Children from six years want a tarantula that frightens the family: it should scurry across the floor, move its legs as it goes, glow red at the eyes and look hairy from every side. We need an infrared remote-control spider toy for indoor use on hard floors. The two-button handset exists already. One button means "go forward", the other "turn round on the spot", so that the child can aim the spider anywhere.

It will be handled roughly. Children hold a leg while it runs, push it along with the power off and lean on its back. None of this may break it. It runs on AAA cells, as the handset does, and they must be out of reach without a tool.

The maker is a toy firm with its own moulding, painting, textile and assembly lines. Its regular suppliers do die casting, stamping, turning, wire forming, printing, electronics and small motors.

| Item | Target or limit |
|---|---|
| Yearly volume | 200,000 |
| Size, legs in any position | 220 × 220 mm, 65 mm high |
| Mass with cells | 180 g at most |
| Forward speed, hard floor | 0.25 m/s at least |
| Turning | on the spot, to any heading |
| Legs | all eight move, in both commands |
| Play on one set of cells | 1.5 h |
| Cells | AAA (IEC LR03), 10.5 × 44.5 mm at most |
| Handset signal | 38 kHz infrared, 5 m, from all sides |
| Hand on the back | 30 N |
| Leg held while running | no damage |
| Safety | EN 71-1; EN 62115, with the battery cover's screw captive |

# The design

**Scurrying is a job for wheels**

The first question is whether the legs carry the toy. A side foot 73 mm from its pivot, swinging 8.7° each way, sweeps 22 mm. To reach 0.25 m/s with that stroke, two sets of legs pushing in turn would have to beat 5.7 times a second, and lift their feet in between. So hidden wheels carry the spider and the legs only row the air, at 2.5 Hz, with the lowest feet about 4 mm above the floor.

It stands on three points: two 20 mm tyres 29 mm apart under the front body, and a swivelling roller under the tail, 82 mm behind the axle when it trails. Three points always touch. The track is narrow because the leg pivots stand just outside the wheels, so a sideways lean ends on the feet.

**Two commands, one motor**

Two motors would steer any way, but the handset can't ask for that. A second one adds 17 g to a toy that may reach 159 g with alkaline cells, which leaves 4 g under the limit for its gears. A single motor with a one-way clutch in one wheel is lighter, but then the toy pivots round the stopped wheel, 14.5 mm off its middle, and not on the spot.

I let the reversing motor change the gear train. The left wheel is geared directly. The right wheel's second gear rides on a bracket that swings 33° about the main gear's pin. Running forward, it meshes with the right wheel gear. On reversal, tooth force and the drag of a small coil spring throw it over to an idler, and the extra mesh keeps the right wheel going forward while the left runs back.

The idler therefore always turns the same way, so it also drives the legs in both commands.

**Speed and torque**

On a 20 mm tyre, 0.25 m/s needs 239 rpm. A 130-size motor gives 9,000 rpm at 0.6 mN m, so the ratio may be 37 at most. I take 30:1, in stages of 8:24, 9:27 and 9:30. That gives 300 rpm and π × 20 mm × 5/s = 0.31 m/s.

At the wheels there is 0.6 × 30 × 0.6 (losses) = 10.8 mN m. Rolling takes about 1.6 N × 0.1 × 10 mm = 1.6 mN m, and the legs an estimated 0.5 mN m.

The motor lies lengthwise through the waist, behind the axle, where its weight helps to keep the tail roller down. A crown gear turns the drive across to both sides.

The gears are acetal. Main gear, second gears and idler run on 1.5 mm steel pins and studs; the wheel gears are pressed on 2 mm half axles. The first stage has module 0.5, because eight teeth of module 0.4 leave only 0.2 mm of wall round a 2 mm shaft. The other stages have module 0.4.

**Eight legs from one crank**

A crown gear at half wheel speed carries an eccentric of 1.25 mm throw. It rocks a link 12 mm away by 6° each way, and the link rocks the second leg on each side by 8.7°, less play. Separate rods to the third and hind legs would have to pass the wheels. Instead each leg moves its neighbour through a ball and fork midway between their pivots, so neighbours swing in opposite directions. The two palps are keyed to their posts and stay still.

**When a child holds on**

With a rigid link, a held leg meets the stalled motor: four times rated torque through 60:1 is up to 2.4 × 60 × 0.6 = 86 mN m at the crank, or 69 N at the eccentric. So a hairpin spring of 0.7 mm wire joins eccentric and link. It lies preloaded on two pegs, with an estimated 2.4 N at 5.2 mm, and starts to give at 12.5 mN m. That is 1 N at the eccentric.

Each wheel runs free on its axle and is driven through two leaves that click over a toothed hub, at an estimated 23 to 29 mN m. A tyre grips with about 6 mN m (0.6 N × 10 mm), so normal driving never slips the clutch. When the toy is pushed, the last mesh sees no more than 29 / 6 = 4.8 N.

A hand on the front body bears through a rib in the shell on the gearbox, and so on the axles. With all 30 N on one wheel, 3.25 mm outside its bearing, the 2 mm axle bends at 30 × 3.25 / 0.785 = 124 MPa, well under the 300 MPa or so at which drawn C10C yields.

**Cells set the abdomen**

Two watts for 1.5 h from two cells means 0.67 A and 1.0 Ah, too much for an AAA. Three cells bring it to 0.44 A and 0.67 Ah. End to end they would be 133 mm long, as long as the whole body. Side by side they need a bay 32.4 × 46.9 mm, and the abdomen becomes 66 mm wide with room for the switch beside the bay.

The cover has two hooks and one screw. The screw's 2.3 mm thread is driven once through a 1.9 mm hole, and its 1.7 mm waist then turns there freely, so it stays in the cover.

The main board lies above the cells. The infrared receiver looks up through the top of the abdomen, the one place that no leg or body part shades. It stands on a post from the chassis, so a finger on the lens doesn't load the board.

**Skin, moulds and metal parts**

At 200,000 a year every plastic piece is injection moulded. Shell, chassis and limbs are ABS; shell, limbs and the sides of the chassis are flocked for the hair, with hubs, windows, belly, seam and leg openings masked. Without flock on the chassis, a bare black band 6 to 18 mm high would show between belly and seam. The seam between shell and chassis climbs from 9 mm at the front to 21 mm at the abdomen. The body is widest there, so both halves leave their moulds straight. The legs are cored from below, which avoids thick sections and saves moving mass.

Studs, axles and kingpin are cold headed. Battery contacts are stamped steel, nickel plated.

Motor, capacitor, switch, cells and their springs, LEDs, receiver, connectors, gear pins and screws are bought.

**Wires and order of assembly**

There are seven wires. Supply, motor and eyes have plugs of three sizes, so none fits the wrong socket. The eye leads are woven between pegs on the gearbox, clear of the wheels.

The gearbox is closed and fitted with its wheels first. Contacts, switch and castor go into the chassis, then link, crank and limbs drop on their posts. The gearbox follows, then the leg retainer, eye board and main board. Then comes the shell, with five screws from below, and the same five open the toy for repair. Cells and cover go in last.

**Check against the brief**

- Volume: the processes suit 200,000 a year; flocking time for 12 pieces a toy is still to be worked out.
- Size: met. About 195 mm each way with the legs at their stops, 53 mm high with flock, against 220 and 65 mm.
- Mass: met on estimate, 140 to 159 g of 180 g.
- Speed: met at the motor's rated point, 0.31 m/s; to be tested on worn cells, once the voltage that 0.25 m/s needs is worked out.
- Turning: to be tested. The wheels run equally fast in opposite directions, but the change-over relies on the drag spring, whose 0.4 N must be checked against the bracket's friction. Unthrottled it would spin over three times a second, so on this command the controller chops the motor down to about one turn a second. It turns one way only.
- Legs: met going forward. On the turn command all eight move only if the same change-over works: to be tested.
- Play time: to be tested. 0.67 Ah is about all that an AAA gives at this current. Rolling and legs need 2.1 of the rated 10.8 mN m, so the real draw must be worked out.
- Signal: to be tested. A low, distant handset lights only part of the upward lens. If it falls short, a second, tilted receiver is needed.
- Hand on the back: to be tested. The axle holds, at 124 MPa; shell, gearbox, wheels, legs and tail roller are still to be loaded.
- Held leg: to be tested. At its full 15° of spread the hairpin reaches an estimated 1,350 MPa. The wire's grade isn't set yet, and must bear that 2.5 times a second.
- Pushed, power off: to be tested. Stress in teeth and clutch leaves is still to be worked out.
- Hair: met. Shell, limbs and the sides of the chassis are flocked.
- Eyes: met. Two red LEDs, lit while the switch is on.
- Cells: met. At 10.7 mm pitch and 46.3 mm between plates they fit, behind a screwed cover.
- Safety: captive screw met; the rest of both standards to be tested.

One trade-off and one further open point remain. The belly clears the floor by only 2 mm, so carpet and raised sills stop the toy. And with all play taken up, the small gears keep an estimated contact ratio of just 1.1. Another 0.05 mm between centres would bring it down to 1.0. So the mould drawings must hold each centre distance, in the cases and in the swing bracket, within 0.02 mm; at the swing gear two of them add up to 0.04 mm. That is close for acetal, and the moulds will need correcting after the first shots. If they still miss it, the gears need a larger module.

design.py (build123d, millimetres) builds the pieces and their assembly, and ends with product, the parts list, where each made piece names the folder of its shop programs. Part 1 of 3:

FILE: design.py
"""Infrared remote-control tarantula. It looks along -y, its left side is +x, and the origin lies on the floor under the axle.
The handset is a controller in a case of its own, and is left out."""

import math
from functools import cache

from build123d import *


# ---------------------------------------------------------------- skin
WALL = 1.5
DRAFT = 1.0
SEAT_DRAFT = 0.6
BELLY = 3.0  # underside of the belly plate
FLOOR = 4.4  # its upper face
SEAM_LOW, SEAM_HIGH, SEAM_FROM, SEAM_TO = 9, 21, 6, 56  # the seam of shell and chassis climbs through the waist
# y, half width, top, bottom before the belly is flattened
BODY = [(-37, 1, 10, 8), (-35.5, 8.5, 18.5, 2), (-31, 16.5, 28.5, -3), (-24, 22.5, 35.5, -5), (-15, 26, 40.5, -5), (-5, 27.3, 42.5, -5),
        (4, 26.2, 41.8, -5), (11, 24, 39.3, -5.5), (15, 22, 37.6, -6), (18, 20.3, 36.6, -6), (21, 21.2, 38, -6), (25, 23.2, 40.6, -6), (33, 28, 46.5, -5), (42, 31.8, 51.5, -3.5),
        (51, 33, 53, -3), (60, 31.6, 50.8, -3), (69, 27.2, 45.5, -2.5), (77, 20.2, 38, 0.5), (82.5, 12, 30.5, 8), (85, 6, 25.5, 14.5), (86, 1, 22, 20)]
BODY_FULLNESS = (2.25, 2.6)  # above and below the seam; 2 is an ellipse
FURROW_Y, FURROW_LENGTH, FURROW_WIDTH, FURROW_DEPTH = -9, 9, 4, 1.6
CREASE_LENGTH, CREASE_D, CREASE_Z, CREASE_SLOPE = 50, 3, 41.4, 11  # the crease along the bottom of the furrow
BROW_R, BROW_H, BROW_PROUD = 7, 19, 0.9  # the swelling over each limb
FANG = [(-24, 3, 24, 6.5), (-27, 4.6, 29.5, 5.5), (-31, 5.5, 31, 4.5), (-35, 5.6, 28, 4), (-39, 5.2, 23, 3.8), (-42.5, 4.3, 17, 4.4), (-45, 2.7, 12.3, 6.2), (-46, 0.6, 9.7, 8.4)]
FANG_X, FANG_FULLNESS, CLEFT = 5.3, (2.7, 2.1), 4
EYE = (4.6, -26.4)
EYE_D, EYE_TIP = 3, 34.8
LENS, LENS_Z, LENS_D, WINDOW_D, DIMPLE_D = (0, 49), 51.4, 4, 4.3, 7.5  # the receiver looks up through the whorl on top of the abdomen
BULGE_Y, BULGE_D, BULGE_DEPTH = -4, 23, 1  # the round swelling under the front body

# ---------------------------------------------------------------- limbs
# pivot, heading of the piece, then root, knee, shin, ankle and foot as x, y, z, diameter
LIMBS = {
    "front": ((17.5, -20.5), -58, [(26.5, -27.5, 12.5, 10.5), (41.5, -43, 37, 9.7), (55.5, -72, 32.5, 9.4), (57.5, -80.5, 26.5, 8.7), (59.3, -88.5, 19.7, 8), (60.5, -97.5, 18.3, 7.5)]),
    "second": ((21, -11.5), -18, [(33, -14.4, 11.5, 9.6), (45, -17, 30, 10), (66.5, -25.5, 25, 9), (71, -26.5, 17, 9), (74.5, -27, 8.7, 8.2), (79.5, -29, 8.2, 9), (83, -31, 7.7, 7.8)]),
    "third": ((21, -0.3), 12, [(32.5, 0.1, 11.8, 10), (49, 4, 25.5, 9.5), (71, 8, 19.5, 9.2), (77, 9, 15.5, 8), (84, 10, 11, 9.3), (88.5, 12.5, 10, 9.5), (92.5, 15, 9, 7.2)]),
    "hind": ((19.7, 11), 42, [(28.5, 17, 11.3, 9.3), (40, 29, 28.5, 9.5), (56.5, 43.5, 25, 9.3), (60.5, 45.5, 19, 8), (65.5, 48, 12.5, 8.5), (68, 52, 9.5, 8.8), (70, 55.5, 7.7, 8)]),
    "palp": ((10, -26.5), -76, [(16.5, -36.5, 12, 9.3), (17.3, -45, 21.5, 8.8), (17.8, -62.5, 16, 7.2), (18, -68.5, 13, 7.2), (18, -74, 9, 7.5), (18, -78.5, 10.3, 7.5)]),
}
LEGS = ["front", "second", "third", "hind"]
KNEE_BLEND = 5
LIMB_WALL = 2.2  # the underside of each limb is cored out
NECK_D, NECK_LENGTH = 5.4, 4.5
DECK, HUB_MID, HUB_TOP = 4.8, 7.8, 11.7
HUB_D, POST_D, POST_TIP_D, PIVOT_PLAY = 6, 3.4, 2.3, 0.1  # posts and bores have the same taper and are greased
HUB_BORE = POST_D + PIVOT_PLAY
PALP_HUB_D, PALP_POST_D, PALP_FLAT = 7.6, 5, 2.1
BALL_D, STEM_W, PRONG_ROOT, PRONG_TIP, FORK_PAST, LEVER_Z, LEVER_H = 2.3, 1.5, 1.5, 0.95, 1.1, 6.1, 4.6  # each leg rocks its neighbour the other way
INNER_ARM, INNER_ANGLE, INNER_BALL_D, INNER_SLOT = 9.8, 200, 3.2, 204  # the finger by which the link rocks the second leg
LEG_SWING = 12
# the opening for each limb: heading, width and top
ARCHES = {"front": (-43, 10.6, 16.4), "second": (-14, 9.4, 15.2), "third": (3, 11, 15.2), "hind": (42, 10.4, 15.2), "palp": (-57, 9, 15.2)}
ARCH_REACH = 11

# ---------------------------------------------------------------- drive
MODULE, MOTOR_MODULE, SHIFT, BACKLASH, PRESSURE = 0.4, 0.5, 0.3, 0.04, math.radians(20)
ADDENDUM, PINION_ADDENDUM, ROOT_ROUND = 1, 0.9, 0.12  # the pinions are topped, to keep a land
Z_MOTOR, Z_CROWN, Z_PINION, Z_SECOND, Z_WHEEL, Z_TAKEOFF = 8, 24, 9, 27, 30, 12
RATIO = Z_CROWN / Z_MOTOR * Z_SECOND / Z_PINION * Z_WHEEL / Z_PINION
WHEEL_D, RIM_D, WHEEL_W, TRACK = 20, 16, 4, 29
AXLE_D, AXLE_END_D, AXLE_LENGTH, AXLE_EDGE, PIN_D, PIN_LENGTH, MAIN_PIN_LENGTH = 2, 1.8, 16, 0.2, 1.5, 22, 28
RUNNING, GEAR_PLAY, PIN_FIT, PRESS = 0.15, 0.06, 0.02, 0.06  # with all play taken up, each spur mesh keeps a contact ratio of 1.1; each centre distance is held within 0.02
MAIN_REACH, MAIN_ANGLE, IDLER_REACH, MAIN_PHASE = 14.9, 95, 11.85, 0  # at mid swing the swing gear is 0.2 clear of both its mates
CASE_IN, CASE_WALL, GEAR_ROOM, CASE_CHIN, CHIN_Y = 10.9, 1.2, 0.55, 8.5, -8
CASE_OUT = CASE_IN + CASE_WALL
# places along the gear axes, from the middle plane outward
STUD_SEAT, SECOND_IN, SECOND_STEP, SECOND_OUT, BRACKET_IN, BRACKET_OUT, STUD_TIP, STOP_OUT, SLEEVE_OUT = 4.65, 4.9, 7.45, 9, 9.15, 10.8, 11.2, 12, 15.2
WHEEL_HUB_IN, WHEEL_GEAR_IN, WHEEL_GEAR_OUT, WHEEL_BOSS_IN, CLUTCH_IN, END_PLAY = 2.8, 4.7, 7.1, 11.35, 14.4, 0.1
MAIN_END, MAIN_TEETH, CROWN_WEB, IDLER_PINION, IDLER_HUB = 8.95, 2, 1, 2.2, 3
MAIN_CROWN, CRANK_CROWN = (5.8, 6.9), (4.6, 5.4)  # inner and outer radius of the teeth
MAIN_ROOM = MAIN_CROWN[1] + 0.45
BOSS_D, STOP_D, THRUST_D, SLEEVE_D, BRACKET_W = 3.8, 3.2, 2.8, 3.8, 6
STUD_HEAD_D, STUD_HEAD_H = 2.6, 0.55
DRAG_WIRE, DRAG_D, DRAG_COILS, DRAG_FREE, DRAG_FITTED = 0.2, 2.2, 8, 6, 4  # 0.4 N on the swing gear
CLUTCH_D, CLUTCH_TEETH, CLUTCH_DEPTH, PAWL_LIFT, PAWL_T = 6.4, 18, 0.45, 0.3, 0.9
# 130 can motor: 25 long, 20 across, 15 over the flats, 6 mm boss, 2 mm shaft
CAN_LENGTH, CAN_D, CAN_FLATS, CAN_BOSS_D, CAN_BOSS_H, CAP_D, CAP_H, SHAFT_D, SHAFT_OUT, TAG_X, TAG_LENGTH = 25, 20, 15, 6, 1.6, 10, 2, 2, 9.5, 7, 4.5
SHAFT_GAP, PINION_LENGTH, BULKHEAD = 3.5, 5, 1.4
THROW, CRANK_X, CRANK_POST_D, ECCENTRIC_D = 1.25, 1, 2.3, 7.5
LINK_Y, LINK_T, LINK_HUB_D, LINK_ARM_W, LINK_SWING = -23.2, 1.5, 7.5, 3, 7.5
LINK_RELIEF = 1.2  # at the heel of each fork; it lets the eccentric pass while a leg is held against its stop
YOKE_WIRE, YOKE_TURNS, YOKE_PITCH, YOKE_LEG, YOKE_PRELOAD, YOKE_PEG_D, YOKE_PEG_Y = 0.7, 1.5, 0.72, 14.5, 18, 1.6, 5.2  # it gives way from 13 mN m at the link
YOKE_SHELF_R = YOKE_PEG_D / 2 + 0.3
YOKE_R = (ECCENTRIC_D + PIVOT_PLAY / 2 + YOKE_WIRE) / 2
EAR_X, EAR_Y, EAR_T, LUG_BORE = 14.5, 31, 1.6, 3.55
CASE_EAR_D, CASE_EAR_T, CASE_BOSS_H, SPIGOT_D, SPIGOT_H = 5.6, 2.2, 6.5, 3.6, 0.8
RETAINER_Z, RETAINER_T = 12, 1.4
CASTOR, TRAIL, WELL_D, WELL_TOP, CASTOR_BOSS_TOP = (0, 79.4), 2.5, 13, 11, 17.4  # one swivelling roller under the tail, so that the toy stands on three points
ROLLER_D, ROLLER_W, ROLLER_PIN_D, CHEEK_T, CROWN_Z, CROWN_T = 7, 2.8, 2, 1.2, 7.4, 1.4
CASTOR_W = ROLLER_W + 2 * (RUNNING + CHEEK_T)
KINGPIN_D, KINGPIN_HEAD_D, KINGPIN_HEAD_H, KINGPIN_PLAY = 2, 3.8, 0.8, 0.3  # pressed flush with the underside of the fork's crown


def polar(origin, reach, degrees):
    return (origin[0] + reach * math.cos(math.radians(degrees)), origin[1] + reach * math.sin(math.radians(degrees)))


def bearing(a, b):
    return math.degrees(math.atan2(b[1] - a[1], b[0] - a[0]))


def corner(a, b, opposite):
    """The angle between the sides a and b of a triangle."""
    return math.degrees(math.acos((a * a + b * b - opposite * opposite) / (2 * a * b)))


# gear centres as y, z
AXLE = (0, WHEEL_D / 2)
MAIN = polar(AXLE, MAIN_REACH, MAIN_ANGLE)
IDLER = polar(AXLE, IDLER_REACH, MAIN_ANGLE + corner(MAIN_REACH, IDLER_REACH, MAIN_REACH))
SWING_ARM = MODULE * (Z_PINION + Z_SECOND) / 2
MESH_ANGLE = corner(SWING_ARM, MAIN_REACH, MODULE * (Z_PINION + Z_WHEEL) / 2)
FORWARD, REVERSE = bearing(MAIN, AXLE) - MESH_ANGLE, bearing(MAIN, IDLER) + MESH_ANGLE
SECOND = polar(MAIN, SWING_ARM, FORWARD)
SWING = REVERSE - FORWARD
MOTOR_Y = MAIN[0] + SHAFT_GAP + SHAFT_OUT
CRANK = (CRANK_X, IDLER[0])
LINK = (0, LINK_Y)
LINK_BALL = polar(LIMBS["second"][0], INNER_ARM, INNER_ANGLE)
YOKE = bearing(LINK, CRANK)
CASE_SCREWS = [((-14.2, 26.5), -43), ((10.8, 11.5), 180), ((32, 36), -90)]  # y, z, and the way to the wall

# ---------------------------------------------------------------- screws and their bosses
SCREW_D, PILOT_D, CLEAR_D, HEAD_BORE, SCREW_BOSS_D, TOWER_D, LEDGE = 2.3, 1.8, 2.5, 4.8, 4.6, 7.2, 1.4
SHORT, LONG = 6, 8
TOWERS = [(0, -32.4, 10.5), (14.3, 17.5, 17), (-14.3, 17.5, 17), (20.8, 65.5, 24), (-20.8, 65.5, 24)]  # x, y, top
SOCKET = 0.8
HOLD_DOWNS = [(20.6, -16.3), (21.2, 5.3)]
GUIDE_RIBS = [(42.5, 1), (52, 1), (42.5, -1), (52, -1)]

# ---------------------------------------------------------------- supply and boards
# AAA cell to IEC 60086 LR03: 10.5 x 44.5 at most
CELL_D, CELL_LENGTH, CELL_PITCH, CELL_Z = 10.3, 44.3, 10.7, 9.7
BAY_X, BAY_FRONT, BAY_REAR, BAY_TOP, BAY_WALL = 16.2, 24, 70.9, 15.1, 1.3
BAY_ROOF, TAB_SEAT = BAY_TOP + BAY_WALL, BAY_TOP + 0.4
COVER_T, COVER_LAP, COVER_GAP, FRAME = 1.3, 0.7, 0.15, 1.3
COVER_TOP = BELLY + COVER_T
TONGUE_W, COVER_SCREW_Y, CUP_D, CUP_SEAT, CUP_TOP = 9, 18.2, 7, 5, 6.2
WAIST_D, WAIST, COVER_THREAD, CAPTIVE_D = 1.7, 5.6, 4.4, 1.9  # the waisted screw backs out of its boss and stays in the cover
COVER_POINT = (1.6, 0.5)  # across and long; its blunt end leaves full thread in the boss
HOOK_X, HOOK_W, HOOK_Y, HOOK_T, HOOK_LAP = 10.1, 3.6, 74.6, 1.2, 1.3
NAIL_W, NAIL_GAP = 6, 1.5  # a notch for a nail at the tip of the tongue
GRIP, GRIP_W, GRIP_LENGTH, GRIP_DEPTH, EAR_W, EAR_OUT = (20.7, 54), 5, 13, 3.2, 3.6, 2.6  # a hollow beside each side of the cover, under its ear
STRIP_T, NEUTRAL, PLATE_W, PLATE_Z = 0.3, 0.5, 8.6, 4.5  # contacts
TAB_W, TAB_LENGTH, LUG_W, LUG_LENGTH, LUG_X, LUG_HOLE, CONTACT_SLOT = 2.4, 1.5, 2, 4.6, 3, 0.9, 1
SPRING_WIRE, SPRING_BASE, SPRING_TIP = 0.45, 7, 3
SWITCH, SWITCH_Z, SWITCH_BODY, KNOB_W, KNOB_LENGTH, SWITCH_TRAVEL, SWITCH_PITCH, SWITCH_PIN = (-21.1, 39), 7.6, (6.7, 12.7, 6.4), 3, 5, 2.2, 4.7, 4  # SS12D10
CLAMP_SCREW, CLAMP_Z, CLAMP_T = (-20.6, 48.8), SWITCH_Z + SWITCH_BODY[2], 1.4
BOARD_T, BOARD_Z = 1.2, 29
BOARD_OUTLINE = [(-16, 43.5), (16, 43.5), (16, 71), (10, 77), (-10, 77), (-16, 71)]
BOARD_SCREWS = [(-12.3, 64.3), (12.3, 64.3)]
# JST XH, PH and ZH, so that each plug fits its own socket only: place, pitch, body, offset of the body from the pins, top of the plug, hole
SOCKETS = {"supply": ((-11.6, 52.5), 2.5, (7.4, 5.75, 7), 0.55, 9.8, 1), "motor": ((0, 54.5), 2, (5.9, 4.5, 6), 0.55, 8, 0.75), "eyes": ((11.5, 54.5), 1.5, (4.5, 3.5, 4.5), 0.45, 5.6, 0.73)}
RECEIVER_BODY, LENS_FROM_LEADS, LEAD_BEND, LEAD_PITCH = (7, 5, 2.8), 4.4, 2.1, 2.54  # Vishay Minicast, its leads bent so that it lies on its back
RECEIVER_Z, RECEIVER_POST_D, POST_HOLE = LENS_Z - RECEIVER_BODY[2], 2.6, 3.4
RECEIVER_LEADS = [(LENS[0] + LENS_FROM_LEADS + LEAD_BEND, LENS[1] + k * LEAD_PITCH) for k in (-1, 0, 1)]
EYE_BOARD_Z, EYE_SCREW, EYE_PEG_Y, EYE_PEG_D, EYE_PADS = 23, (0, -22.4), -27.3, 1.4, (6.6, -20)
EYE_BOARD_OUTLINE = [(-9, -17.6), (-9, -26.5), (-6.5, -29.6), (6.5, -29.6), (9, -26.5), (9, -17.6)]
WIRE_D = 0.9
CLEAT_Z, CLEAT_D, CLEAT_LENGTH, CLEAT_SPREAD, CLEATS = 30.4, 1.6, 2.5, 0.95, [(-5.5, -1), (-1.5, 1), (2.5, -1)]  # y, and under or over the lead

UPPER, LOWER = 1, -1
BASE = (Align.CENTER, Align.CENTER, Align.MIN)


# ================================================================ shapes that several pieces use
def slope(degrees):
    return math.tan(math.radians(degrees))


def both(*points):
    """Each point and its mirror image on the right side."""
    return [(side * x, *rest) for x, *rest in points for side in (1, -1)]


def pillar(at, d, z0, z1, draft=DRAFT):
    """A round boss or core pin that grows from z0 and has the diameter d at its free end z1."""
    root = d / 2 + abs(z1 - z0) * slope(draft)
    return Solid.make_cone(root, d / 2, abs(z1 - z0), Plane((*at, z0), z_dir=(0, 0, z1 - z0))) if draft else Solid.make_cylinder(d / 2, abs(z1 - z0), Plane((*at, z0), z_dir=(0, 0, z1 - z0)))


def block(x0, x1, y0, y1, z0, z1, draft=DRAFT):
    """A rib or pocket that grows from z0 and has the given sizes at its free end z1."""
    grow = abs(z1 - z0) * slope(draft)
    (x0, x1), (y0, y1) = sorted((x0, x1)), sorted((y0, y1))
    return Solid.make_loft([Wire.make_polygon([(x0 - g, y0 - g, z), (x1 + g, y0 - g, z), (x1 + g, y1 + g, z), (x0 - g, y1 + g, z)]) for g, z in ((grow, z0), (0, z1))], ruled=True)


def lead_in(at, d, z, way, size=0.3):
    """The countersink at the mouth of a hole that runs from z along way."""
    return Solid.make_cone(d / 2 + size, d / 2 - 0.1, size + 0.1, Plane((*at, z), z_dir=(0, 0, way)))


def pilot(at, mouth, floor):
    """The hole for a thread-forming screw."""
    return [pillar(at, PILOT_D + 0.1 - 2 * abs(floor - mouth) * slope(SEAT_DRAFT), mouth, floor, SEAT_DRAFT), lead_in(at, PILOT_D, mouth, floor - mouth)]


def spigot(at, d, z0, z1):
    """A pivot post with a lead-in at its tip."""
    return [pillar(at, d, z0, z1 - 0.4, SEAT_DRAFT), Solid.make_cone(d / 2, d / 2 - 0.35, 0.4, Plane((*at, z1 - 0.4)))]


def ring(points):
    return Wire(Edge.make_spline([Vector(p) for p in points], periodic=True, parameters=list(range(len(points) + 1))))


def smooth(rows, count):
    """Rows at even steps along a smooth curve through the given ones."""
    steps = [math.hypot(b[0] - a[0], max(abs(v - u) for u, v in zip(a[1:3], b[1:3]))) for a, b in zip(rows, rows[1:])]
    rates = [[(v - u) / h for u, v in zip(a, b)] for a, b, h in zip(rows, rows[1:], steps)]
    turns = [[(p * k + q * h) / (h + k) for p, q in zip(a, b)] for a, b, h, k in zip(rates, rates[1:], steps, steps[1:])]
    turns = [[(3 * r - t) / 2 for r, t in zip(rates[0], turns[0])], *turns, [(3 * r - t) / 2 for r, t in zip(rates[-1], turns[-1])]]
    out = []
    for i in range(count):
        s, k = i * sum(steps) / (count - 1), 0
        while k < len(steps) - 1 and s > steps[k]:
            s, k = s - steps[k], k + 1
        t, h = s / steps[k], steps[k]
        out.append([(1 + 2 * t) * (1 - t) ** 2 * a + t * (1 - t) ** 2 * h * p + t * t * (3 - 2 * t) * b + t * t * (t - 1) * h * q for a, b, p, q in zip(rows[k], rows[k + 1], turns[k], turns[k + 1])])
    return out


def seam(y):
    t = min(max((y - SEAM_FROM) / (SEAM_TO - SEAM_FROM), 0), 1)
    return SEAM_LOW + (SEAM_HIGH - SEAM_LOW) * t * t * (3 - 2 * t)


def inset(rows, wall):
    """The rows of the room that a wall of this thickness leaves."""
    fine = smooth(rows, 600)
    first, last = sorted((rows[0][0], rows[-1][0]))
    out, count = [], 2 * len(rows) + 4
    for k in range(count + 1):
        y = (first + last) / 2 - ((last - first) / 2 - wall - 0.1) * math.cos(math.pi * k / count)
        near = [(r, math.sqrt(wall ** 2 - (r[0] - y) ** 2)) for r in fine if abs(r[0] - y) < wall]
        out.append((y, max(min(r[1] - g for r, g in near), 0.5), max(min(r[2] - g for r, g in near), seam(y) + 0.5), min(max(r[3] + g for r, g in near), seam(y) - 0.5)))
    return out


def section(y, half, top, bottom, fullness, count, furrow, start):
    """The outline across the body at y; it is widest at the seam and leans in from there."""
    points = []
    for k in range(count):
        turn = 2 * math.pi * k / count + math.radians(start)
        across, up = math.cos(turn), math.sin(turn)
        power, height = (fullness[0], top - seam(y)) if up > 0 else (fullness[1], seam(y) - bottom)
        reach = (abs(across) ** power + abs(up) ** power) ** (-1 / power)
        x, z = across * reach * (half - abs(up) * reach * min(height * slope(DRAFT), half / 5)), up * reach * height
        dip = furrow * (up > 0) * math.exp(-((y - FURROW_Y) / FURROW_LENGTH) ** 4 - (x / FURROW_WIDTH) ** 2)
        points.append((x, y, seam(y) + z - dip))
    return ring(points)


@cache
def trunk(wall, half):
    """Front body and abdomen, or the room inside them, with the belly flattened. The loft closes opposite the half that is used."""
    rows = smooth(inset(BODY, wall) if wall else BODY, 60)
    whole = Solid.make_loft([section(*row, BODY_FULLNESS, 48, FURROW_DEPTH, -90 * half) for row in rows])
    return whole.cut(Solid.make_box(200, 200, 50, Plane((-100, -80, BELLY + (FLOOR - BELLY) * wall / WALL - 50))))


@cache
def fangs(wall, half):
    """The two fang lobes; outside, a third lobe fills the foot of the cleft between them."""
    rows = smooth(inset(FANG, wall) if wall else FANG, 16)
    lobe = Solid.make_loft([section(*row, FANG_FULLNESS, 24, 0, -90 * half) for row in rows])
    return [lobe.translate(v) for v in [(FANG_X, 0, 0), (-FANG_X, 0, 0), (0, CLEFT, 0)][:2 if wall else 3]]


@cache
def skin(wall, half):
    return trunk(wall, half).fuse(*fangs(wall, half))


def under_seam(lift=0):
    """All that lies below the seam."""
    third = (SEAM_TO - SEAM_FROM) / 3
    climb = [Vector(-90, SEAM_FROM + k * third, (SEAM_LOW if k < 2 else SEAM_HIGH) + lift) for k in range(4)]
    corners = [climb[-1], Vector(-90, 150, SEAM_HIGH + lift), Vector(-90, 150, -60), Vector(-90, -110, -60), Vector(-90, -110, SEAM_LOW + lift), climb[0]]
    return Solid.extrude(Face(Wire([Edge.make_bezier(*climb), *(Edge.make_line(a, b) for a, b in zip(corners, corners[1:]))])), (180, 0, 0))


@cache
def arches(top):
    """The ten openings for the limbs: arches in the shell, or notches that widen upward in the chassis."""
    out = []
    for name, (way, width, crown) in ARCHES.items():
        pivot = LIMBS[name][0]
        for at, heading in ((pivot, way), ((-pivot[0], pivot[1]), 180 - way)):
            face = Plane((*at, 0), z_dir=(*polar((0, 0), 1, heading), 0), x_dir=(*polar((0, 0), 1, heading + 90), 0))
            half, spring = width / 2, crown - width / 2 + 0.6
            with BuildSketch(face) as arch:
                with BuildLine():
                    if top:
                        Polyline((-half + 0.1, spring), (-half - 0.2, 0), (half + 0.2, 0), (half - 0.1, spring))
                        ThreePointArc((half - 0.1, spring), (0, crown), (-half + 0.1, spring))
                    else:
                        Polyline((-half - 0.3, 13), (-half + 0.2, FLOOR + 0.5), (-half + 0.7, FLOOR + 0.1), (half - 0.7, FLOOR + 0.1), (half - 0.2, FLOOR + 0.5), (half + 0.3, 13), close=True)
                make_face()
            out.append(Solid.extrude(arch.sketch.face(), face.z_dir * ARCH_REACH))
    return out


# ================================================================ shell and chassis
def shell_fittings():
    with BuildPart() as part:
        add([pillar((x, y), SCREW_BOSS_D, 56, top, SEAT_DRAFT) for x, y, top in TOWERS])
        for x, y, top in TOWERS[1:]:  # webs that tie the bosses to the wall
            add(block(x, math.copysign(34, x), y - 0.6, y + 0.6, 56, top + SOCKET + 0.5, SEAT_DRAFT))
        for x, y in both(*HOLD_DOWNS):  # ribs that keep the retainer down on its posts
            add(block(x, math.copysign(30, x), y - 0.65, y + 0.65, 40, RETAINER_Z + RETAINER_T + RUNNING, SEAT_DRAFT))
        # a hand that leans on the crown bears through this rib on the gearbox, and so on the wheels
        add(block(-CASE_OUT, CASE_OUT, MAIN[0] - 0.65, MAIN[0] + 0.65, 50, MAIN[1] + MAIN_ROOM + CASE_WALL + 0.3, SEAT_DRAFT))
    return part.part


def shell_pilots():
    """Cored up to the wall, so that the bosses leave no sink."""
    out = []
    for x, y, top in TOWERS:
        roof = max(p.Z for p, _ in trunk(WALL, UPPER).faces().sort_by(SortBy.AREA)[-1].find_intersection_points(Axis((x, y, 0), (0, 0, 1))))
        out += pilot((x, y), top, roof - 1.5)
    return out


def spindle(at, radius, half):
    """An ellipsoid about the z axis of the plane at."""
    with BuildPart() as part:
        with BuildSketch(Plane.XZ):
            Ellipse(radius, half)
            split(bisect_by=Plane.YZ)
        revolve(axis=Axis.Z)
    return part.part.moved(at.location)


def brows():
    """The lobes of the front body over the limbs, with a flute between each two."""
    out = []
    for name, (way, _, _) in ARCHES.items():
        ray = Axis((*LIMBS[name][0], SEAM_LOW + 1), (*polar((0, 0), 1, way), 0))
        reach = max((p - ray.position).dot(ray.direction) for p, _ in trunk(0, UPPER).faces().sort_by(SortBy.AREA)[-1].find_intersection_points(ray))
        for x, y in both(polar(LIMBS[name][0], reach + BROW_PROUD - BROW_R, way)):
            out.append(spindle(Plane((x, y, SEAM_LOW - 0.5), x_dir=(-x, -y, 0), z_dir=(0, 0, 1)), BROW_R, BROW_H))
    return out


def crease():
    return spindle(Plane((0, FURROW_Y, CREASE_Z), x_dir=(0, *polar((0, 0), 1, CREASE_SLOPE + 90)), z_dir=(0, *polar((0, 0), 1, CREASE_SLOPE))), CREASE_D / 2, CREASE_LENGTH / 2)


def receiver_seat():
    """A shallow pocket inside the shell, which lets the lens stand proud of the flock."""
    long, wide, _ = RECEIVER_BODY
    return block(LENS[0] + LENS_FROM_LEADS - long - 0.25, LENS[0] + LENS_FROM_LEADS + 0.25, LENS[1] - wide / 2 - 0.25, LENS[1] + wide / 2 + 0.25, LENS_Z - 2, LENS_Z + 0.05, 20)


def shell_windows():
    dimple = Solid.make_cone(WINDOW_D / 2, DIMPLE_D - WINDOW_D / 2, 1.2, Plane((*LENS, LENS_Z + 1)))
    return [*(pillar(at, EYE_D + 0.25, 26, 40, 0) for at in both(EYE)), pillar(LENS, WINDOW_D, LENS_Z - 1, LENS_Z + 1, 0), dimple]


@cache
def make_shell():
    with BuildPart() as part:
        add(skin(0, UPPER))
        for brow in brows():
            add(brow)
        add(crease(), mode=Mode.SUBTRACT)
        add(skin(WALL, UPPER).cut(shell_fittings()), mode=Mode.SUBTRACT)
        add(under_seam(), mode=Mode.SUBTRACT)
        add(arches(True), mode=Mode.SUBTRACT)
        add([receiver_seat(), *shell_pilots()], mode=Mode.SUBTRACT)
        add(shell_windows(), mode=Mode.SUBTRACT)
    return part.part


def cover_plan(grow):
    """The outline of the battery cover with its tongue and its two ears."""
    with BuildSketch() as plan:
        with Locations((0, (BAY_FRONT + BAY_REAR) / 2)):
            RectangleRounded(2 * (BAY_X + COVER_LAP + grow), BAY_REAR - BAY_FRONT + 2 * (COVER_LAP + grow), 1 + grow)
        with Locations((0, COVER_SCREW_Y + 5)):
            SlotCenterToCenter(10, TONGUE_W + 2 * grow, rotation=90)
        with Locations((0, GRIP[1])):
            SlotOverall(2 * (BAY_X + COVER_LAP + EAR_OUT + grow), EAR_W + 2 * grow)
    return plan.face()


def palp_post(grow):
    """The D section that keys a palp, seen in the palp's own frame."""
    with BuildSketch() as plan:
        Circle(PALP_POST_D / 2 + grow)
        with Locations((PALP_FLAT + grow + 2, 0)):
            Rectangle(4, 8, mode=Mode.SUBTRACT)
    return plan.face()


def limb_place(name, side):
    (x, y), heading, _ = LIMBS[name]
    return Pos(side * x, y, 0) * Rot(0, 0, heading if side > 0 else 180 - heading)


def chassis_fittings():
    """All that stands on the floor of the chassis."""
    foot, (wide, long, _) = BELLY + 0.1, SWITCH_BODY
    pivots = both(*(LIMBS[name][0] for name in LEGS))
    with BuildPart() as part:
        # battery bay, the frame behind the cover's rebate, and the boss for the cover's screw
        add(block(-BAY_X - BAY_WALL, BAY_X + BAY_WALL, BAY_FRONT - BAY_WALL, BAY_REAR + BAY_WALL, foot, BAY_ROOF, SEAT_DRAFT))
        extrude(Pos(0, 0, foot) * cover_plan(COVER_GAP + FRAME), COVER_TOP + FRAME - foot)
        add([pillar((0, COVER_SCREW_Y), CUP_D + 2.6, foot, CUP_TOP + FRAME), pillar((0, COVER_SCREW_Y), SCREW_BOSS_D + 0.2, foot, CUP_SEAT + WAIST + COVER_THREAD + 0.4)])
        # screw towers, and the posts for gearbox and board
        add([pillar((x, y), TOWER_D, foot, top + SOCKET, SEAT_DRAFT) for x, y, top in TOWERS])
        add(block(-4, 4, TOWERS[0][1] - 4, TOWERS[0][1] - 2, 20, SEAM_LOW - 0.3), mode=Mode.SUBTRACT)  # the front one clears the face of the shell
        add([pillar(at, SCREW_BOSS_D, BAY_TOP, MAIN[1] - EAR_T / 2) for at in both((EAR_X, EAR_Y))])
        add([pillar(at, SCREW_BOSS_D, BAY_TOP, BOARD_Z, SEAT_DRAFT) for at in BOARD_SCREWS])
        add(spigot(LENS, RECEIVER_POST_D, BAY_TOP, RECEIVER_Z - 0.05))  # backs the receiver against a finger on its lens
        # the well and the bearing of the castor
        add([pillar(CASTOR, WELL_D + 2 * BAY_WALL, foot, WELL_TOP + FRAME), pillar(CASTOR, SCREW_BOSS_D, WELL_TOP, CASTOR_BOSS_TOP)])
        # leg deck
        add([pillar(at, HUB_D - 1, foot, DECK) for at in [*pivots, LINK]])
        add([pillar(at, POST_D, DECK, RETAINER_Z, SEAT_DRAFT) for at in [*pivots, LINK]])  # their shoulders keep the retainer off the hubs
        add([s for at in [*pivots, LINK] for s in spigot(at, POST_TIP_D, RETAINER_Z, RETAINER_Z + RETAINER_T)])
        add([pillar(at, PALP_HUB_D - 1, foot, DECK) for at in both(LIMBS["palp"][0])])
        for side in (1, -1):
            extrude(limb_place("palp", side) * Pos(0, 0, DECK) * palp_post(0.05), RETAINER_Z - DECK, taper=SEAT_DRAFT)
            add(block(side * BAY_X, side * (GRIP[0] + GRIP_W / 2 + BAY_WALL), GRIP[1] - GRIP_LENGTH / 2 - BAY_WALL, GRIP[1] + GRIP_LENGTH / 2 + BAY_WALL, foot, BELLY + GRIP_DEPTH + BAY_WALL))
        add(block(-NAIL_W / 2 - FRAME, NAIL_W / 2 + FRAME, COVER_SCREW_Y - TONGUE_W / 2 - NAIL_GAP - FRAME, COVER_SCREW_Y, foot, COVER_TOP + 0.8 + FRAME))
        # switch pocket
        add(block(SWITCH[0] - wide / 2 - WALL, -BAY_X, SWITCH[1] - long / 2 - WALL, SWITCH[1] + long / 2 + WALL, foot, SWITCH_Z + 3))
        add([pillar(CLAMP_SCREW, SCREW_BOSS_D, foot, CLAMP_Z), block(CLAMP_SCREW[0] + 1, -BAY_X, SWITCH[1] + long / 2, CLAMP_SCREW[1] + 1.8, foot, SWITCH_Z + 2.6)])
    return part.part


def guide_ribs():
    """Ribs that stand past the seam and centre the shell."""
    out = []
    for y, side in GUIDE_RIBS:
        half = min(smooth(BODY, 600), key=lambda r: abs(r[0] - y))[1] - WALL - 0.4
        out.append(block(side * (half - 2.5), side * half, y - 0.65, y + 0.65, seam(y) - 13, seam(y) + 2, SEAT_DRAFT))
        out.append(block(side * (half - 2), side * (half + 1.5), y - 0.6, y + 0.6, seam(y) - 13, seam(y) - 0.8, SEAT_DRAFT))
    return out


def contact_slots():
    """x from, x to and y of the wall, for each contact's tabs."""
    tab = TAB_W / 2 + 0.15
    lug = LUG_X + LUG_W / 2 + 0.15
    return [(way * x0, way * x1, y) for way, y in ((1, BAY_FRONT), (-1, BAY_REAR))
            for x0, x1 in ((CELL_PITCH / 2 - tab, CELL_PITCH / 2 + tab), (-CELL_PITCH - lug, -CELL_PITCH + tab))]


@cache
def chassis_underside():
    """The hollows that open downward."""
    wide, long, _ = SWITCH_BODY
    with BuildPart() as part:
        add(block(-BAY_X, BAY_X, BAY_FRONT, BAY_REAR, 0, BAY_TOP, SEAT_DRAFT))
        for x in (-CELL_PITCH / 2, CELL_PITCH / 2):  # ribs between the cells
            add(block(x - 0.5, x + 0.5, BAY_FRONT + 6, BAY_REAR - 6, BAY_TOP + 1, BAY_TOP - 2.6, 8), mode=Mode.SUBTRACT)
        extrude(cover_plan(COVER_GAP), COVER_TOP)
        add([block(x - HOOK_W / 2 - 0.2, x + HOOK_W / 2 + 0.2, BAY_REAR, HOOK_Y + COVER_GAP, 0, COVER_TOP, 0) for x in (HOOK_X, -HOOK_X)])
        # the cover's screw runs free for the length of its waist
        add([pillar((0, COVER_SCREW_Y), CUP_D + 0.4, 0, CUP_TOP), pillar((0, COVER_SCREW_Y), CLEAR_D, CUP_TOP, CUP_SEAT + WAIST, SEAT_DRAFT), *pilot((0, COVER_SCREW_Y), CUP_SEAT + WAIST, CUP_SEAT + WAIST + COVER_THREAD + 0.4)])
        add(block(-NAIL_W / 2, NAIL_W / 2, COVER_SCREW_Y - TONGUE_W / 2 - NAIL_GAP, COVER_SCREW_Y - 2, 0, COVER_TOP + 0.8))
        add([pillar((x, y), HEAD_BORE, 0, top - LEDGE, SEAT_DRAFT) for x, y, top in TOWERS])
        with BuildSketch(Plane.XY.offset(BELLY - 1)):
            with Locations(*both(GRIP)):
                SlotOverall(GRIP_LENGTH, GRIP_W, rotation=90)
        extrude(amount=GRIP_DEPTH + 1, taper=DRAFT)
        add(pillar(CASTOR, WELL_D, 0, WELL_TOP))
        add(block(SWITCH[0] - wide / 2 + 0.6, SWITCH[0] + wide / 2 - 0.6, SWITCH[1] - long / 2 + 0.3, SWITCH[1] + long / 2 - 0.3, 0, SWITCH_Z - 1.2))
    return part.part


def belly_well():
    """The inside of the round bulge, which gives the wheel gears their room."""
    return Solid.make_cone(BULGE_D / 2 - 1.9, BULGE_D / 2 - 1.1, FLOOR - BELLY + BULGE_DEPTH - 1.1, Plane((0, BULGE_Y, BELLY - BULGE_DEPTH + 1.2)))


@cache
def chassis_openings():
    """The holes and pockets that open upward."""
    wide, long, _ = SWITCH_BODY
    chord = math.sqrt(AXLE[1] ** 2 - (AXLE[1] - FLOOR) ** 2) + 0.9
    with BuildPart() as part:
        add([block(x - WHEEL_W / 2 - 0.6, x + WHEEL_W / 2 + 0.6, -chord, chord, FLOOR + 0.2, BELLY, 0) for x in (TRACK / 2, -TRACK / 2)])
        add(Solid.make_cylinder((AXLE_D + RUNNING) / 2, 6, Plane((-3, *AXLE), z_dir=(1, 0, 0))))
        for x, y, top in TOWERS:
            add([pillar((x, y), SCREW_BOSS_D + 0.15, top + SOCKET + 1, top, 12), pillar((x, y), CLEAR_D, top, top - LEDGE, 0)])
        add([s for at in both(LIMBS["palp"][0]) for s in pilot(at, RETAINER_Z, FLOOR)])
        add([s for at in both((EAR_X, EAR_Y)) for s in pilot(at, MAIN[1] - EAR_T / 2, BAY_ROOF)])
        add([s for at in BOARD_SCREWS for s in pilot(at, BOARD_Z, BAY_TOP)])
        for x0, x1, y in contact_slots():
            inward = 1 if y == BAY_FRONT else -1
            add(block(x0, x1, y, y + inward * CONTACT_SLOT, BAY_ROOF + 1, BAY_TOP, 0))
            add(block(x0, x1, y, y - inward * (BAY_WALL + 0.5), BAY_ROOF + 1, TAB_SEAT, 0))  # the folded tab lies in a notch, below the motor
        add([block(x - HOOK_W / 2 - 0.2, x + HOOK_W / 2 + 0.2, BAY_REAR + BAY_WALL + 0.15, HOOK_Y + COVER_GAP, COVER_TOP + FRAME + 1, COVER_TOP, 0) for x in (HOOK_X, -HOOK_X)])
        add([pillar(CASTOR, KINGPIN_D + PIVOT_PLAY, CASTOR_BOSS_TOP, WELL_TOP, 0), lead_in(CASTOR, KINGPIN_D + PIVOT_PLAY, CASTOR_BOSS_TOP, -1)])
        add(block(SWITCH[0] - wide / 2 - 0.1, SWITCH[0] + wide / 2 + 0.1, SWITCH[1] - long / 2 - 0.1, SWITCH[1] + long / 2 + 0.1, SWITCH_Z + 4, SWITCH_Z, 0))
        add(pilot(CLAMP_SCREW, CLAMP_Z, CLAMP_Z + CLAMP_T - SHORT - 0.55))
        reach = (KNOB_W + SWITCH_TRAVEL) / 2 + 0.3
        add(block(SWITCH[0] - KNOB_W / 2 - 0.3, SWITCH[0] + KNOB_W / 2 + 0.3, SWITCH[1] - reach, SWITCH[1] + reach, SWITCH_Z, SWITCH_Z - 1.2, 0))
    return part.part


@cache
def make_chassis():
    with BuildPart() as part:
        add(skin(0, LOWER))
        add(skin(WALL, LOWER), mode=Mode.SUBTRACT)
        add(under_seam(), mode=Mode.INTERSECT)
        add(arches(False), mode=Mode.SUBTRACT)
        add(Solid.make_cone(BULGE_D / 2 - BULGE_DEPTH, BULGE_D / 2, BULGE_DEPTH, Plane((0, BULGE_Y, BELLY - BULGE_DEPTH))))
        add(belly_well(), mode=Mode.SUBTRACT)
        add(chassis_fittings().fuse(*guide_ribs()) & trunk(WALL / 3, LOWER))
        add([pillar(CRANK, HUB_D - 1.4, BELLY, DECK), *spigot(CRANK, CRANK_POST_D, DECK, IDLER[1] - 2.3)])
        add([block(side * 1.1, side * 2.6, -2.3, 2.3, BELLY, AXLE[1]) for side in (1, -1)])  # cradles for the inner ends of the half axles
        add(chassis_underside(), mode=Mode.SUBTRACT)
        add(chassis_openings(), mode=Mode.SUBTRACT)
    return part.part


def make_battery_cover():
    at = (0, COVER_SCREW_Y)
    with BuildPart() as part:
        extrude(Pos(0, 0, BELLY) * cover_plan(0), COVER_T)
        # two hooks step up through the floor and lie on it
        with BuildSketch(Plane.YZ.offset(HOOK_X), Plane.YZ.offset(-HOOK_X)):
            Polygon((BAY_REAR, BELLY), (HOOK_Y, BELLY), (HOOK_Y, FLOOR + 0.1), (HOOK_Y + HOOK_LAP - 0.4, FLOOR + 0.1), (HOOK_Y + HOOK_LAP, FLOOR + 0.5), (HOOK_Y + HOOK_LAP, FLOOR + 0.1 + HOOK_T),
                    (HOOK_Y - HOOK_T + 0.1, FLOOR + 0.1 + HOOK_T), (HOOK_Y - HOOK_T, COVER_TOP), (BAY_REAR, COVER_TOP), align=None)
        extrude(amount=HOOK_W / 2, both=True)
        add(pillar(at, CUP_D, COVER_TOP, CUP_TOP))
        # the screw is driven through this hole once; its thread is then too wide to fall back out
        add([pillar(at, HEAD_BORE, BELLY, CUP_SEAT), pillar(at, CAPTIVE_D, CUP_SEAT, CUP_TOP, 0), lead_in(at, CAPTIVE_D, CUP_SEAT, 1, 0.2)], mode=Mode.SUBTRACT)
        for x in (-CELL_PITCH / 2, CELL_PITCH / 2):  # ribs between the cells, behind the two lengthwise grooves
            add(block(x - 0.6, x + 0.6, BAY_FRONT + 4, BAY_REAR - 4, COVER_TOP, COVER_TOP + 1.8, 15))
            add(block(x - 0.3, x + 0.3, BAY_FRONT + 0.5, BAY_REAR - 0.5, BELLY, BELLY + 0.35, 30), mode=Mode.SUBTRACT)
    return part.part


# ================================================================ legs and palps
@cache
def limb_path(name):
    """Closely spaced balls along a limb, in its own frame: x, y, z, radius."""
    pivot, heading, joints = LIMBS[name]
    neck = polar(pivot, NECK_LENGTH + (1 if name == "palp" else 0), bearing(pivot, joints[0]))
    knots = [(*polar((0, 0), math.dist(pivot, p[:2]), bearing(pivot, p) - heading), p[2], p[3] / 2) for p in [(*pivot, HUB_MID, NECK_D - 0.8), (*neck, HUB_MID, NECK_D), *joints]]
    between = lambda a, b, t: tuple(u + (v - u) * t for u, v in zip(a, b))
    balls = [knots[0]]
    for a, b, c in zip(knots, knots[1:], knots[2:]):
        enter, leave = (between(b, p, min(0.5, KNEE_BLEND / math.dist(b[:3], p[:3]))) for p in (a, c))
        balls += [between(balls[-1], enter, k / 60) for k in range(1, 60)]
        balls += [between(between(enter, b, k / 40), between(b, leave, k / 40), k / 40) for k in range(41)]
    return balls + [between(balls[-1], knots[-1], k / 20) for k in range(1, 21)]


def limb_rows(name, wall=0):
    """x, y and z of the middle, half width and half height of a limb's sections, or of its core's."""
    balls = [(x, y, z, r - wall) for x, y, z, r in limb_path(name) if not wall or r > LIMB_WALL + 1 and x > NECK_LENGTH + 2]
    first, last = min(x - r for x, _, _, r in balls) if wall else 0, max(x + r for x, _, _, r in balls)
    tip = [0.05, 0.25, 0.7, 1.5]
    start = [first + t for t in tip] if wall else [0]
    count = round((last - tip[-1] - start[-1]) / 1.8)
    stations = start + [start[-1] + (last - tip[-1] - start[-1]) * k / count for k in range(1, count)] + [last - t for t in tip[::-1]]
    rows = []
    for at in stations:
        cuts = [(y, z, math.sqrt(r * r - (x - at) ** 2)) for x, y, z, r in balls if abs(x - at) < r]
        (y0, y1), (z0, z1) = ((min(c[k] - c[2] for c in cuts), max(c[k] + c[2] for c in cuts)) for k in (0, 1))
        rows.append((at, (y0 + y1) / 2, (z0 + z1) / 2, (y1 - y0) / 2, (z1 - z0) / 2))
    return rows


@cache
def limb_body(name):
    turns = [math.radians(30 * k - 90) for k in range(12)]
    return Solid.make_loft([ring([(x, y + wide * math.cos(t), z + high * math.sin(t)) for t in turns]) for x, y, z, wide, high in limb_rows(name)])


@cache
def limb_core(name, wall=LIMB_WALL):
    """The groove under a limb: a round roof on drafted flanks."""
    sections = []
    for x, y, z, wide, high in limb_rows(name, wall):
        roof = [Vector(x, y + wide * math.cos(t), z + high * math.sin(t)) for t in (math.radians(6 + 28 * k) for k in range(7))]
        depth = high + 9
        corners = [roof[-1], Vector(x, y - wide - depth * slope(2), z - depth), Vector(x, y + wide + depth * slope(2), z - depth), roof[0]]
        sections.append(Wire([Edge.make_spline(roof, parameters=list(range(7))), *(Edge.make_line(a, b) for a, b in zip(corners, corners[1:]))]))
    return Solid.make_loft(sections)


def finger(angle, reach, root, ball=BALL_D):
    with BuildSketch() as plan:
        half = [(0, root / 2), (reach - ball / 2 - 0.2, STEM_W / 2), (reach, STEM_W / 2)]
        Polygon(*[(x, -y) for x, y in half], *half[::-1], align=None)
        with Locations((reach, 0)):
            Circle(ball / 2)
    return Rot(0, 0, angle) * plan.face()

def fork(length, depth, ball=BALL_D):
    """It points along +x from the origin, and its prongs taper."""
    slot = ball + PIVOT_PLAY
    with BuildSketch() as plan:
        Polygon((0, -slot / 2 - PRONG_ROOT), (length, -slot / 2 - PRONG_TIP), (length, slot / 2 + PRONG_TIP), (0, slot / 2 + PRONG_ROOT), align=None)
        with Locations((length + 10 - depth, 0)):
            SlotOverall(20, slot, mode=Mode.SUBTRACT)
        fillet(plan.vertices().group_by(Axis.X)[-1], 0.35)
    return plan.face()


PAIRS = [("second", "front"), ("second", "third"), ("third", "hind")]  # the leg with the fork, and the leg with the finger


def pair_point(forked, fingered):
    return tuple((u + v) / 2 for u, v in zip(LIMBS[forked][0], LIMBS[fingered][0]))


@cache
def limb(name):
    pivot, heading, _ = LIMBS[name]
    hub = PALP_HUB_D if name == "palp" else HUB_D
    levers = []
    for pair in PAIRS:
        way, reach = bearing(pivot, pair_point(*pair)) - heading, math.dist(pivot, pair_point(*pair))
        if name in pair:
            levers.append((Rot(0, 0, way) * fork(reach + FORK_PAST, FORK_PAST + BALL_D / 2 + 0.4) if name == pair[0] else finger(way, reach, 4.4), LEVER_Z, LEVER_H))
    if name == "second":
        levers.append((finger(INNER_ANGLE - heading, INNER_ARM, 4, INNER_BALL_D), DECK, HUB_MID - DECK))
    with BuildPart() as part:
        add([pillar((0, 0), hub - 0.1, HUB_MID, DECK), pillar((0, 0), hub - 0.15, HUB_MID, HUB_TOP, math.degrees(math.atan((0.025 + (HUB_MID - DECK) * slope(DRAFT)) / (HUB_TOP - HUB_MID))))])
        for lever, z, height in levers:
            extrude(Pos(0, 0, z) * lever, height, dir=(0, 0, 1))
        add(limb_body(name))
        add(limb_core(name), mode=Mode.SUBTRACT)
        if name == "palp":
            extrude(Pos(0, 0, DECK) * palp_post(0.13), HUB_TOP - DECK, taper=SEAT_DRAFT, mode=Mode.SUBTRACT)
        else:
            add([pillar((0, 0), HUB_BORE, DECK, HUB_TOP, SEAT_DRAFT), lead_in((0, 0), HUB_BORE + 0.1, DECK, 1)], mode=Mode.SUBTRACT)
    return part.part


def mirrored(left):
    with BuildPart() as part:
        add(mirror(left, Plane.XZ, mode=Mode.PRIVATE))
    return part.part


def make_left_front_leg():
    return limb("front")


def make_right_front_leg():
    return mirrored(limb("front"))


def make_left_second_leg():
    return limb("second")


def make_right_second_leg():
    return mirrored(limb("second"))


def make_left_third_leg():
    return limb("third")


def make_right_third_leg():
    return mirrored(limb("third"))


def make_left_hind_leg():
    return limb("hind")


def make_right_hind_leg():
    return mirrored(limb("hind"))


def make_left_palp():
    return limb("palp")


def make_right_palp():
    return mirrored(limb("palp"))


# ================================================================ leg drive
def make_slotted_link():
    """A fork for each second leg, and two pegs that stand on a shelf of the hub and hold the yoke spring open."""
    ball = (LINK_BALL[0] - LINK[0], LINK_BALL[1] - LINK[1])
    heel, wrist = polar(ball, 3.6, INNER_SLOT), polar(ball, 4, INNER_SLOT)
    spread, shelf = YOKE_R - (YOKE_WIRE + YOKE_PEG_D) / 2, YOKE_PEG_Y + YOKE_SHELF_R
    pegs = [polar(polar((0, 0), YOKE_PEG_Y, YOKE), spread, YOKE + side * 90) for side in (1, -1)]
    with BuildPart() as part:
        with BuildSketch(Plane.XY.offset(DECK)) as plan:
            add(Pos(*heel) * Rot(0, 0, INNER_SLOT - 180) * fork(5, 3.8, INNER_BALL_D))
            chamfer(plan.vertices().sort_by(Axis.X)[0], LINK_RELIEF)
            SlotCenterPoint((wrist[0] / 2, wrist[1] / 2), wrist, LINK_ARM_W)
            mirror(about=Plane.YZ)
            Circle(YOKE_R + 0.7)
            with Locations(polar((0, 0), shelf / 2, YOKE)):
                RectangleRounded(shelf, 2 * (spread + YOKE_SHELF_R), YOKE_SHELF_R, rotation=YOKE)
        extrude(amount=LINK_T)
        top = CASE_CHIN - 0.2
        for at, d in [((0, 0), LINK_HUB_D), *((at, YOKE_PEG_D) for at in pegs)]:
            add([pillar(at, d, DECK + LINK_T, top - 0.35, 0), Solid.make_cone(d / 2, d / 2 - 0.35, 0.35, Plane((*at, top - 0.35)))])
        add([pillar((0, 0), HUB_BORE, DECK, HUB_TOP, SEAT_DRAFT), lead_in((0, 0), HUB_BORE + 0.1, DECK, 1)], mode=Mode.SUBTRACT)
    return part.part


def make_yoke_spring():
    """Its legs lie preloaded on the link's pegs and straddle the eccentric. If a leg of the spider is held or forced, they spread."""
    with BuildPart() as part:
        with BuildLine():
            coil = Helix(YOKE_PITCH, YOKE_TURNS * YOKE_PITCH, YOKE_R)
        with BuildSketch(Plane(coil @ 0, z_dir=(0, -1, 0))):
            Circle(YOKE_WIRE / 2)
        sweep(is_frenet=True)
        for end in (0, 1):
            add(Solid.make_cylinder(YOKE_WIRE / 2, YOKE_LEG, Plane(coil @ end, z_dir=(0, -1, 0))))
    return part.part


def make_leg_retainer():
    top = RETAINER_Z + RETAINER_T
    palp = LIMBS["palp"][0]
    pivots = [LIMBS[name][0] for name in LEGS]
    inner, front = TRACK / 2 + WHEEL_W / 2 + 0.6, IDLER[0] - 8.7
    half = [(4.4, -29.2), (4.4, -30.2), (11.5, -30.2), (14.2, -27.5), (14.5, -24.5), (19.2, -23.3), (23.6, -14), (23.8, -1), (22.2, 10.6), (20.6, 13.6), (inner, 12.6), (inner, -12), (13, -15), (13, front)]
    with BuildPart() as part:
        with BuildSketch(Plane.XY.offset(RETAINER_Z)) as plan:
            Polygon(*half[1:], *[(-x, y) for x, y in half[:0:-1]], align=None)
            fillet(plan.vertices(), 1)
            with Locations(TOWERS[0][:2]):
                Circle(SCREW_BOSS_D / 2 + 0.6, mode=Mode.SUBTRACT)
            with Locations((-inner, MAIN[0])):  # lets it past the turret of the gearbox
                RectangleRounded(2.4, BOSS_D + 1, 1, mode=Mode.SUBTRACT)
        extrude(amount=RETAINER_T)
        # stand for the eye board
        add([pillar(LINK, 5, top, top + 1.4), pillar(EYE_SCREW, SCREW_BOSS_D, top, EYE_BOARD_Z), block(-1, 1, EYE_PEG_Y - 1, LINK_Y, top, EYE_BOARD_Z), *spigot((0, EYE_PEG_Y), EYE_PEG_D, EYE_BOARD_Z, EYE_BOARD_Z + BOARD_T + 0.6)])
        add([*pilot(EYE_SCREW, EYE_BOARD_Z, top + 1.4), pillar(LINK, POST_TIP_D + RUNNING, RETAINER_Z, top + 0.3, 0)], mode=Mode.SUBTRACT)
        add([pillar(at, POST_TIP_D + RUNNING, RETAINER_Z, top, 0) for at in both(*pivots)], mode=Mode.SUBTRACT)
        add([pillar(at, CLEAR_D, RETAINER_Z, top, 0) for at in both(palp)], mode=Mode.SUBTRACT)
    return part.part


# ================================================================ gears
def involute(angle):
    return math.tan(angle) - angle


def half_tooth(teeth, module, shift, radius):
    """Half the angle that a tooth spans at this radius."""
    base = module * teeth / 2 * math.cos(PRESSURE)
    thick = module * (math.pi / 2 + 2 * shift * math.tan(PRESSURE)) - BACKLASH
    return thick / (module * teeth) + involute(PRESSURE) - involute(math.acos(min(base / radius, 1)))


def tip_radius(teeth, shift, module=MODULE):
    return module * (teeth / 2 + (PINION_ADDENDUM if shift > 0 else ADDENDUM) + shift)


def spur(teeth, shift, z0, z1, module=MODULE):
    """Involute teeth with rounded roots, from z0 to z1; the first tooth points along +x."""
    root, tip = module * (teeth / 2 - 1.25 + shift), tip_radius(teeth, shift, module)
    heel = root + ROOT_ROUND
    foot = max(module * teeth / 2 * math.cos(PRESSURE), heel)
    foot = heel if foot - heel < 0.06 else foot
    spot = lambda k, side, r: Vector(*polar((0, 0), r, 360 * k / teeth + side * math.degrees(half_tooth(teeth, module, shift, r))), z0)
    edges = []
    for k in range(teeth):
        edges += [Edge.make_three_point_arc(*(spot(k, side, r) for r in (foot, (foot + tip) / 2, tip))) for side in (-1, 1)]
        edges += [Edge.make_line(spot(k, -1, tip), spot(k, 1, tip)), Edge.make_three_point_arc(spot(k, 1, heel), spot(k + 0.5, 0, root), spot(k + 1, -1, heel))]
        edges += [Edge.make_line(spot(k, side, heel), spot(k, side, foot)) for side in (-1, 1) if foot > heel]
    return Solid.extrude(Face(Wire(edges)), (0, 0, z1 - z0))


def crown_depths(mate, module, shift):
    """How far the tips and the roots of a crown gear stand from the axis of its pinion."""
    return module * (mate / 2 + shift - 0.8), tip_radius(mate, shift, module) + 0.3 * module


def crown_teeth(mate, module, shift, radii, axis_z):
    """The teeth of a crown gear under a pinion at axis_z. At each radius a tooth is the rack that suits the pinion there."""
    base = module * mate / 2 * math.cos(PRESSURE)
    tip, root = crown_depths(mate, module, shift)
    ends = []
    for radius in radii:
        rolling = radius * mate / Z_CROWN
        angle = math.acos(base / rolling)
        thick = 2 * math.pi * radius / Z_CROWN - 2 * rolling * half_tooth(mate, module, shift, rolling) - 2.5 * BACKLASH
        half = lambda depth: min(max(thick / 2 + (depth - rolling) * math.tan(angle), 0.05), math.pi * radius / Z_CROWN - 0.1)
        ends.append(Wire.make_polygon([(radius, side * half(depth), axis_z - depth) for side, depth in ((-1, root), (-1, tip), (1, tip), (1, root))]))
    tooth = Solid.make_loft(ends, ruled=True)
    return [tooth.rotate(Axis.Z, 360 * k / Z_CROWN) for k in range(Z_CROWN)]


def meshing(centre, teeth, turn, other, other_teeth):
    """The turn at which the other gear has a gap for this gear's tooth."""
    way = bearing(centre, other)
    return way + 180 - (180 - teeth * (way - turn)) / other_teeth


SECOND_PHASE = meshing(MAIN, Z_PINION, MAIN_PHASE, SECOND, Z_SECOND)
WHEEL_PHASE = meshing(SECOND, Z_PINION, SECOND_PHASE, AXLE, Z_WHEEL)
IDLER_PHASE = meshing(AXLE, Z_WHEEL, WHEEL_PHASE, IDLER, Z_WHEEL)
MOTOR_PHASE = 180 / Z_MOTOR - MAIN_PHASE * Z_CROWN / Z_MOTOR
CRANK_PHASE = (180 - Z_TAKEOFF * (IDLER_PHASE + 90)) / Z_CROWN


def bore(d, z0, z1):
    return [pillar((0, 0), d, z0, z1, 0), lead_in((0, 0), d, z0, 1, 0.15), lead_in((0, 0), d, z1, -1, 0.15)]


def make_motor_pinion():
    """Module 0.5, since eight teeth of module 0.4 leave no hub round a 2 mm shaft."""
    with BuildPart() as part:
        add(spur(Z_MOTOR, SHIFT, 0, PINION_LENGTH, MOTOR_MODULE))
        add(bore(SHAFT_D - PRESS, 0, PINION_LENGTH), mode=Mode.SUBTRACT)
    return part.part


MAIN_FACE = -crown_depths(Z_MOTOR, MOTOR_MODULE, SHIFT)[1]
CRANK_FACE = IDLER[1] - crown_depths(Z_TAKEOFF, MODULE, SHIFT)[1]


def make_main_gear():
    """A crown gear for the motor between two pinions, one for each wheel."""
    with BuildPart() as part:
        add(pillar((0, 0), 2 * MAIN_CROWN[1] + 0.2, MAIN_FACE - CROWN_WEB, MAIN_FACE, 0))
        add(crown_teeth(Z_MOTOR, MOTOR_MODULE, SHIFT, MAIN_CROWN, 0))
        for web, side in ((MAIN_FACE, 1), (MAIN_FACE - CROWN_WEB, -1)):
            add(pillar((0, 0), 2 * tip_radius(Z_PINION, SHIFT) + 0.05, web, side * (MAIN_END - MAIN_TEETH), SEAT_DRAFT))
            add(spur(Z_PINION, SHIFT, *sorted((side * (MAIN_END - MAIN_TEETH), side * MAIN_END))))
        add(bore(PIN_D + GEAR_PLAY, -MAIN_END, MAIN_END), mode=Mode.SUBTRACT)
    return part.part


def make_compound_gear():
    """Runs on a stud: one in the left wall, one in the swing bracket."""
    with BuildPart() as part:
        add(spur(Z_SECOND, -SHIFT, SECOND_STEP, SECOND_OUT))
        add(spur(Z_PINION, SHIFT, SECOND_IN, SECOND_STEP))
        add(bore(PIN_D + GEAR_PLAY, SECOND_IN, SECOND_OUT), mode=Mode.SUBTRACT)
    return part.part


def make_wheel_gear():
    with BuildPart() as part:
        add(spur(Z_WHEEL, -SHIFT, WHEEL_GEAR_IN, WHEEL_GEAR_OUT))
        add(pillar((0, 0), 4.6, WHEEL_GEAR_IN, WHEEL_HUB_IN))
        add(bore(AXLE_D - PRESS, WHEEL_HUB_IN, WHEEL_GEAR_OUT), mode=Mode.SUBTRACT)
    return part.part


def make_idler():
    """Always turns one way, against the right wheel; its pinion drives the leg crank."""
    with BuildPart() as part:
        add(spur(Z_WHEEL, -SHIFT, -WHEEL_GEAR_OUT, -WHEEL_GEAR_IN))
        add(spur(Z_TAKEOFF, SHIFT, -WHEEL_GEAR_IN, IDLER_PINION - WHEEL_GEAR_IN))
        add(pillar((0, 0), 3.3, IDLER_PINION - WHEEL_GEAR_IN, IDLER_HUB, SEAT_DRAFT))
        add(bore(PIN_D + GEAR_PLAY, -WHEEL_GEAR_OUT, IDLER_HUB), mode=Mode.SUBTRACT)
    return part.part
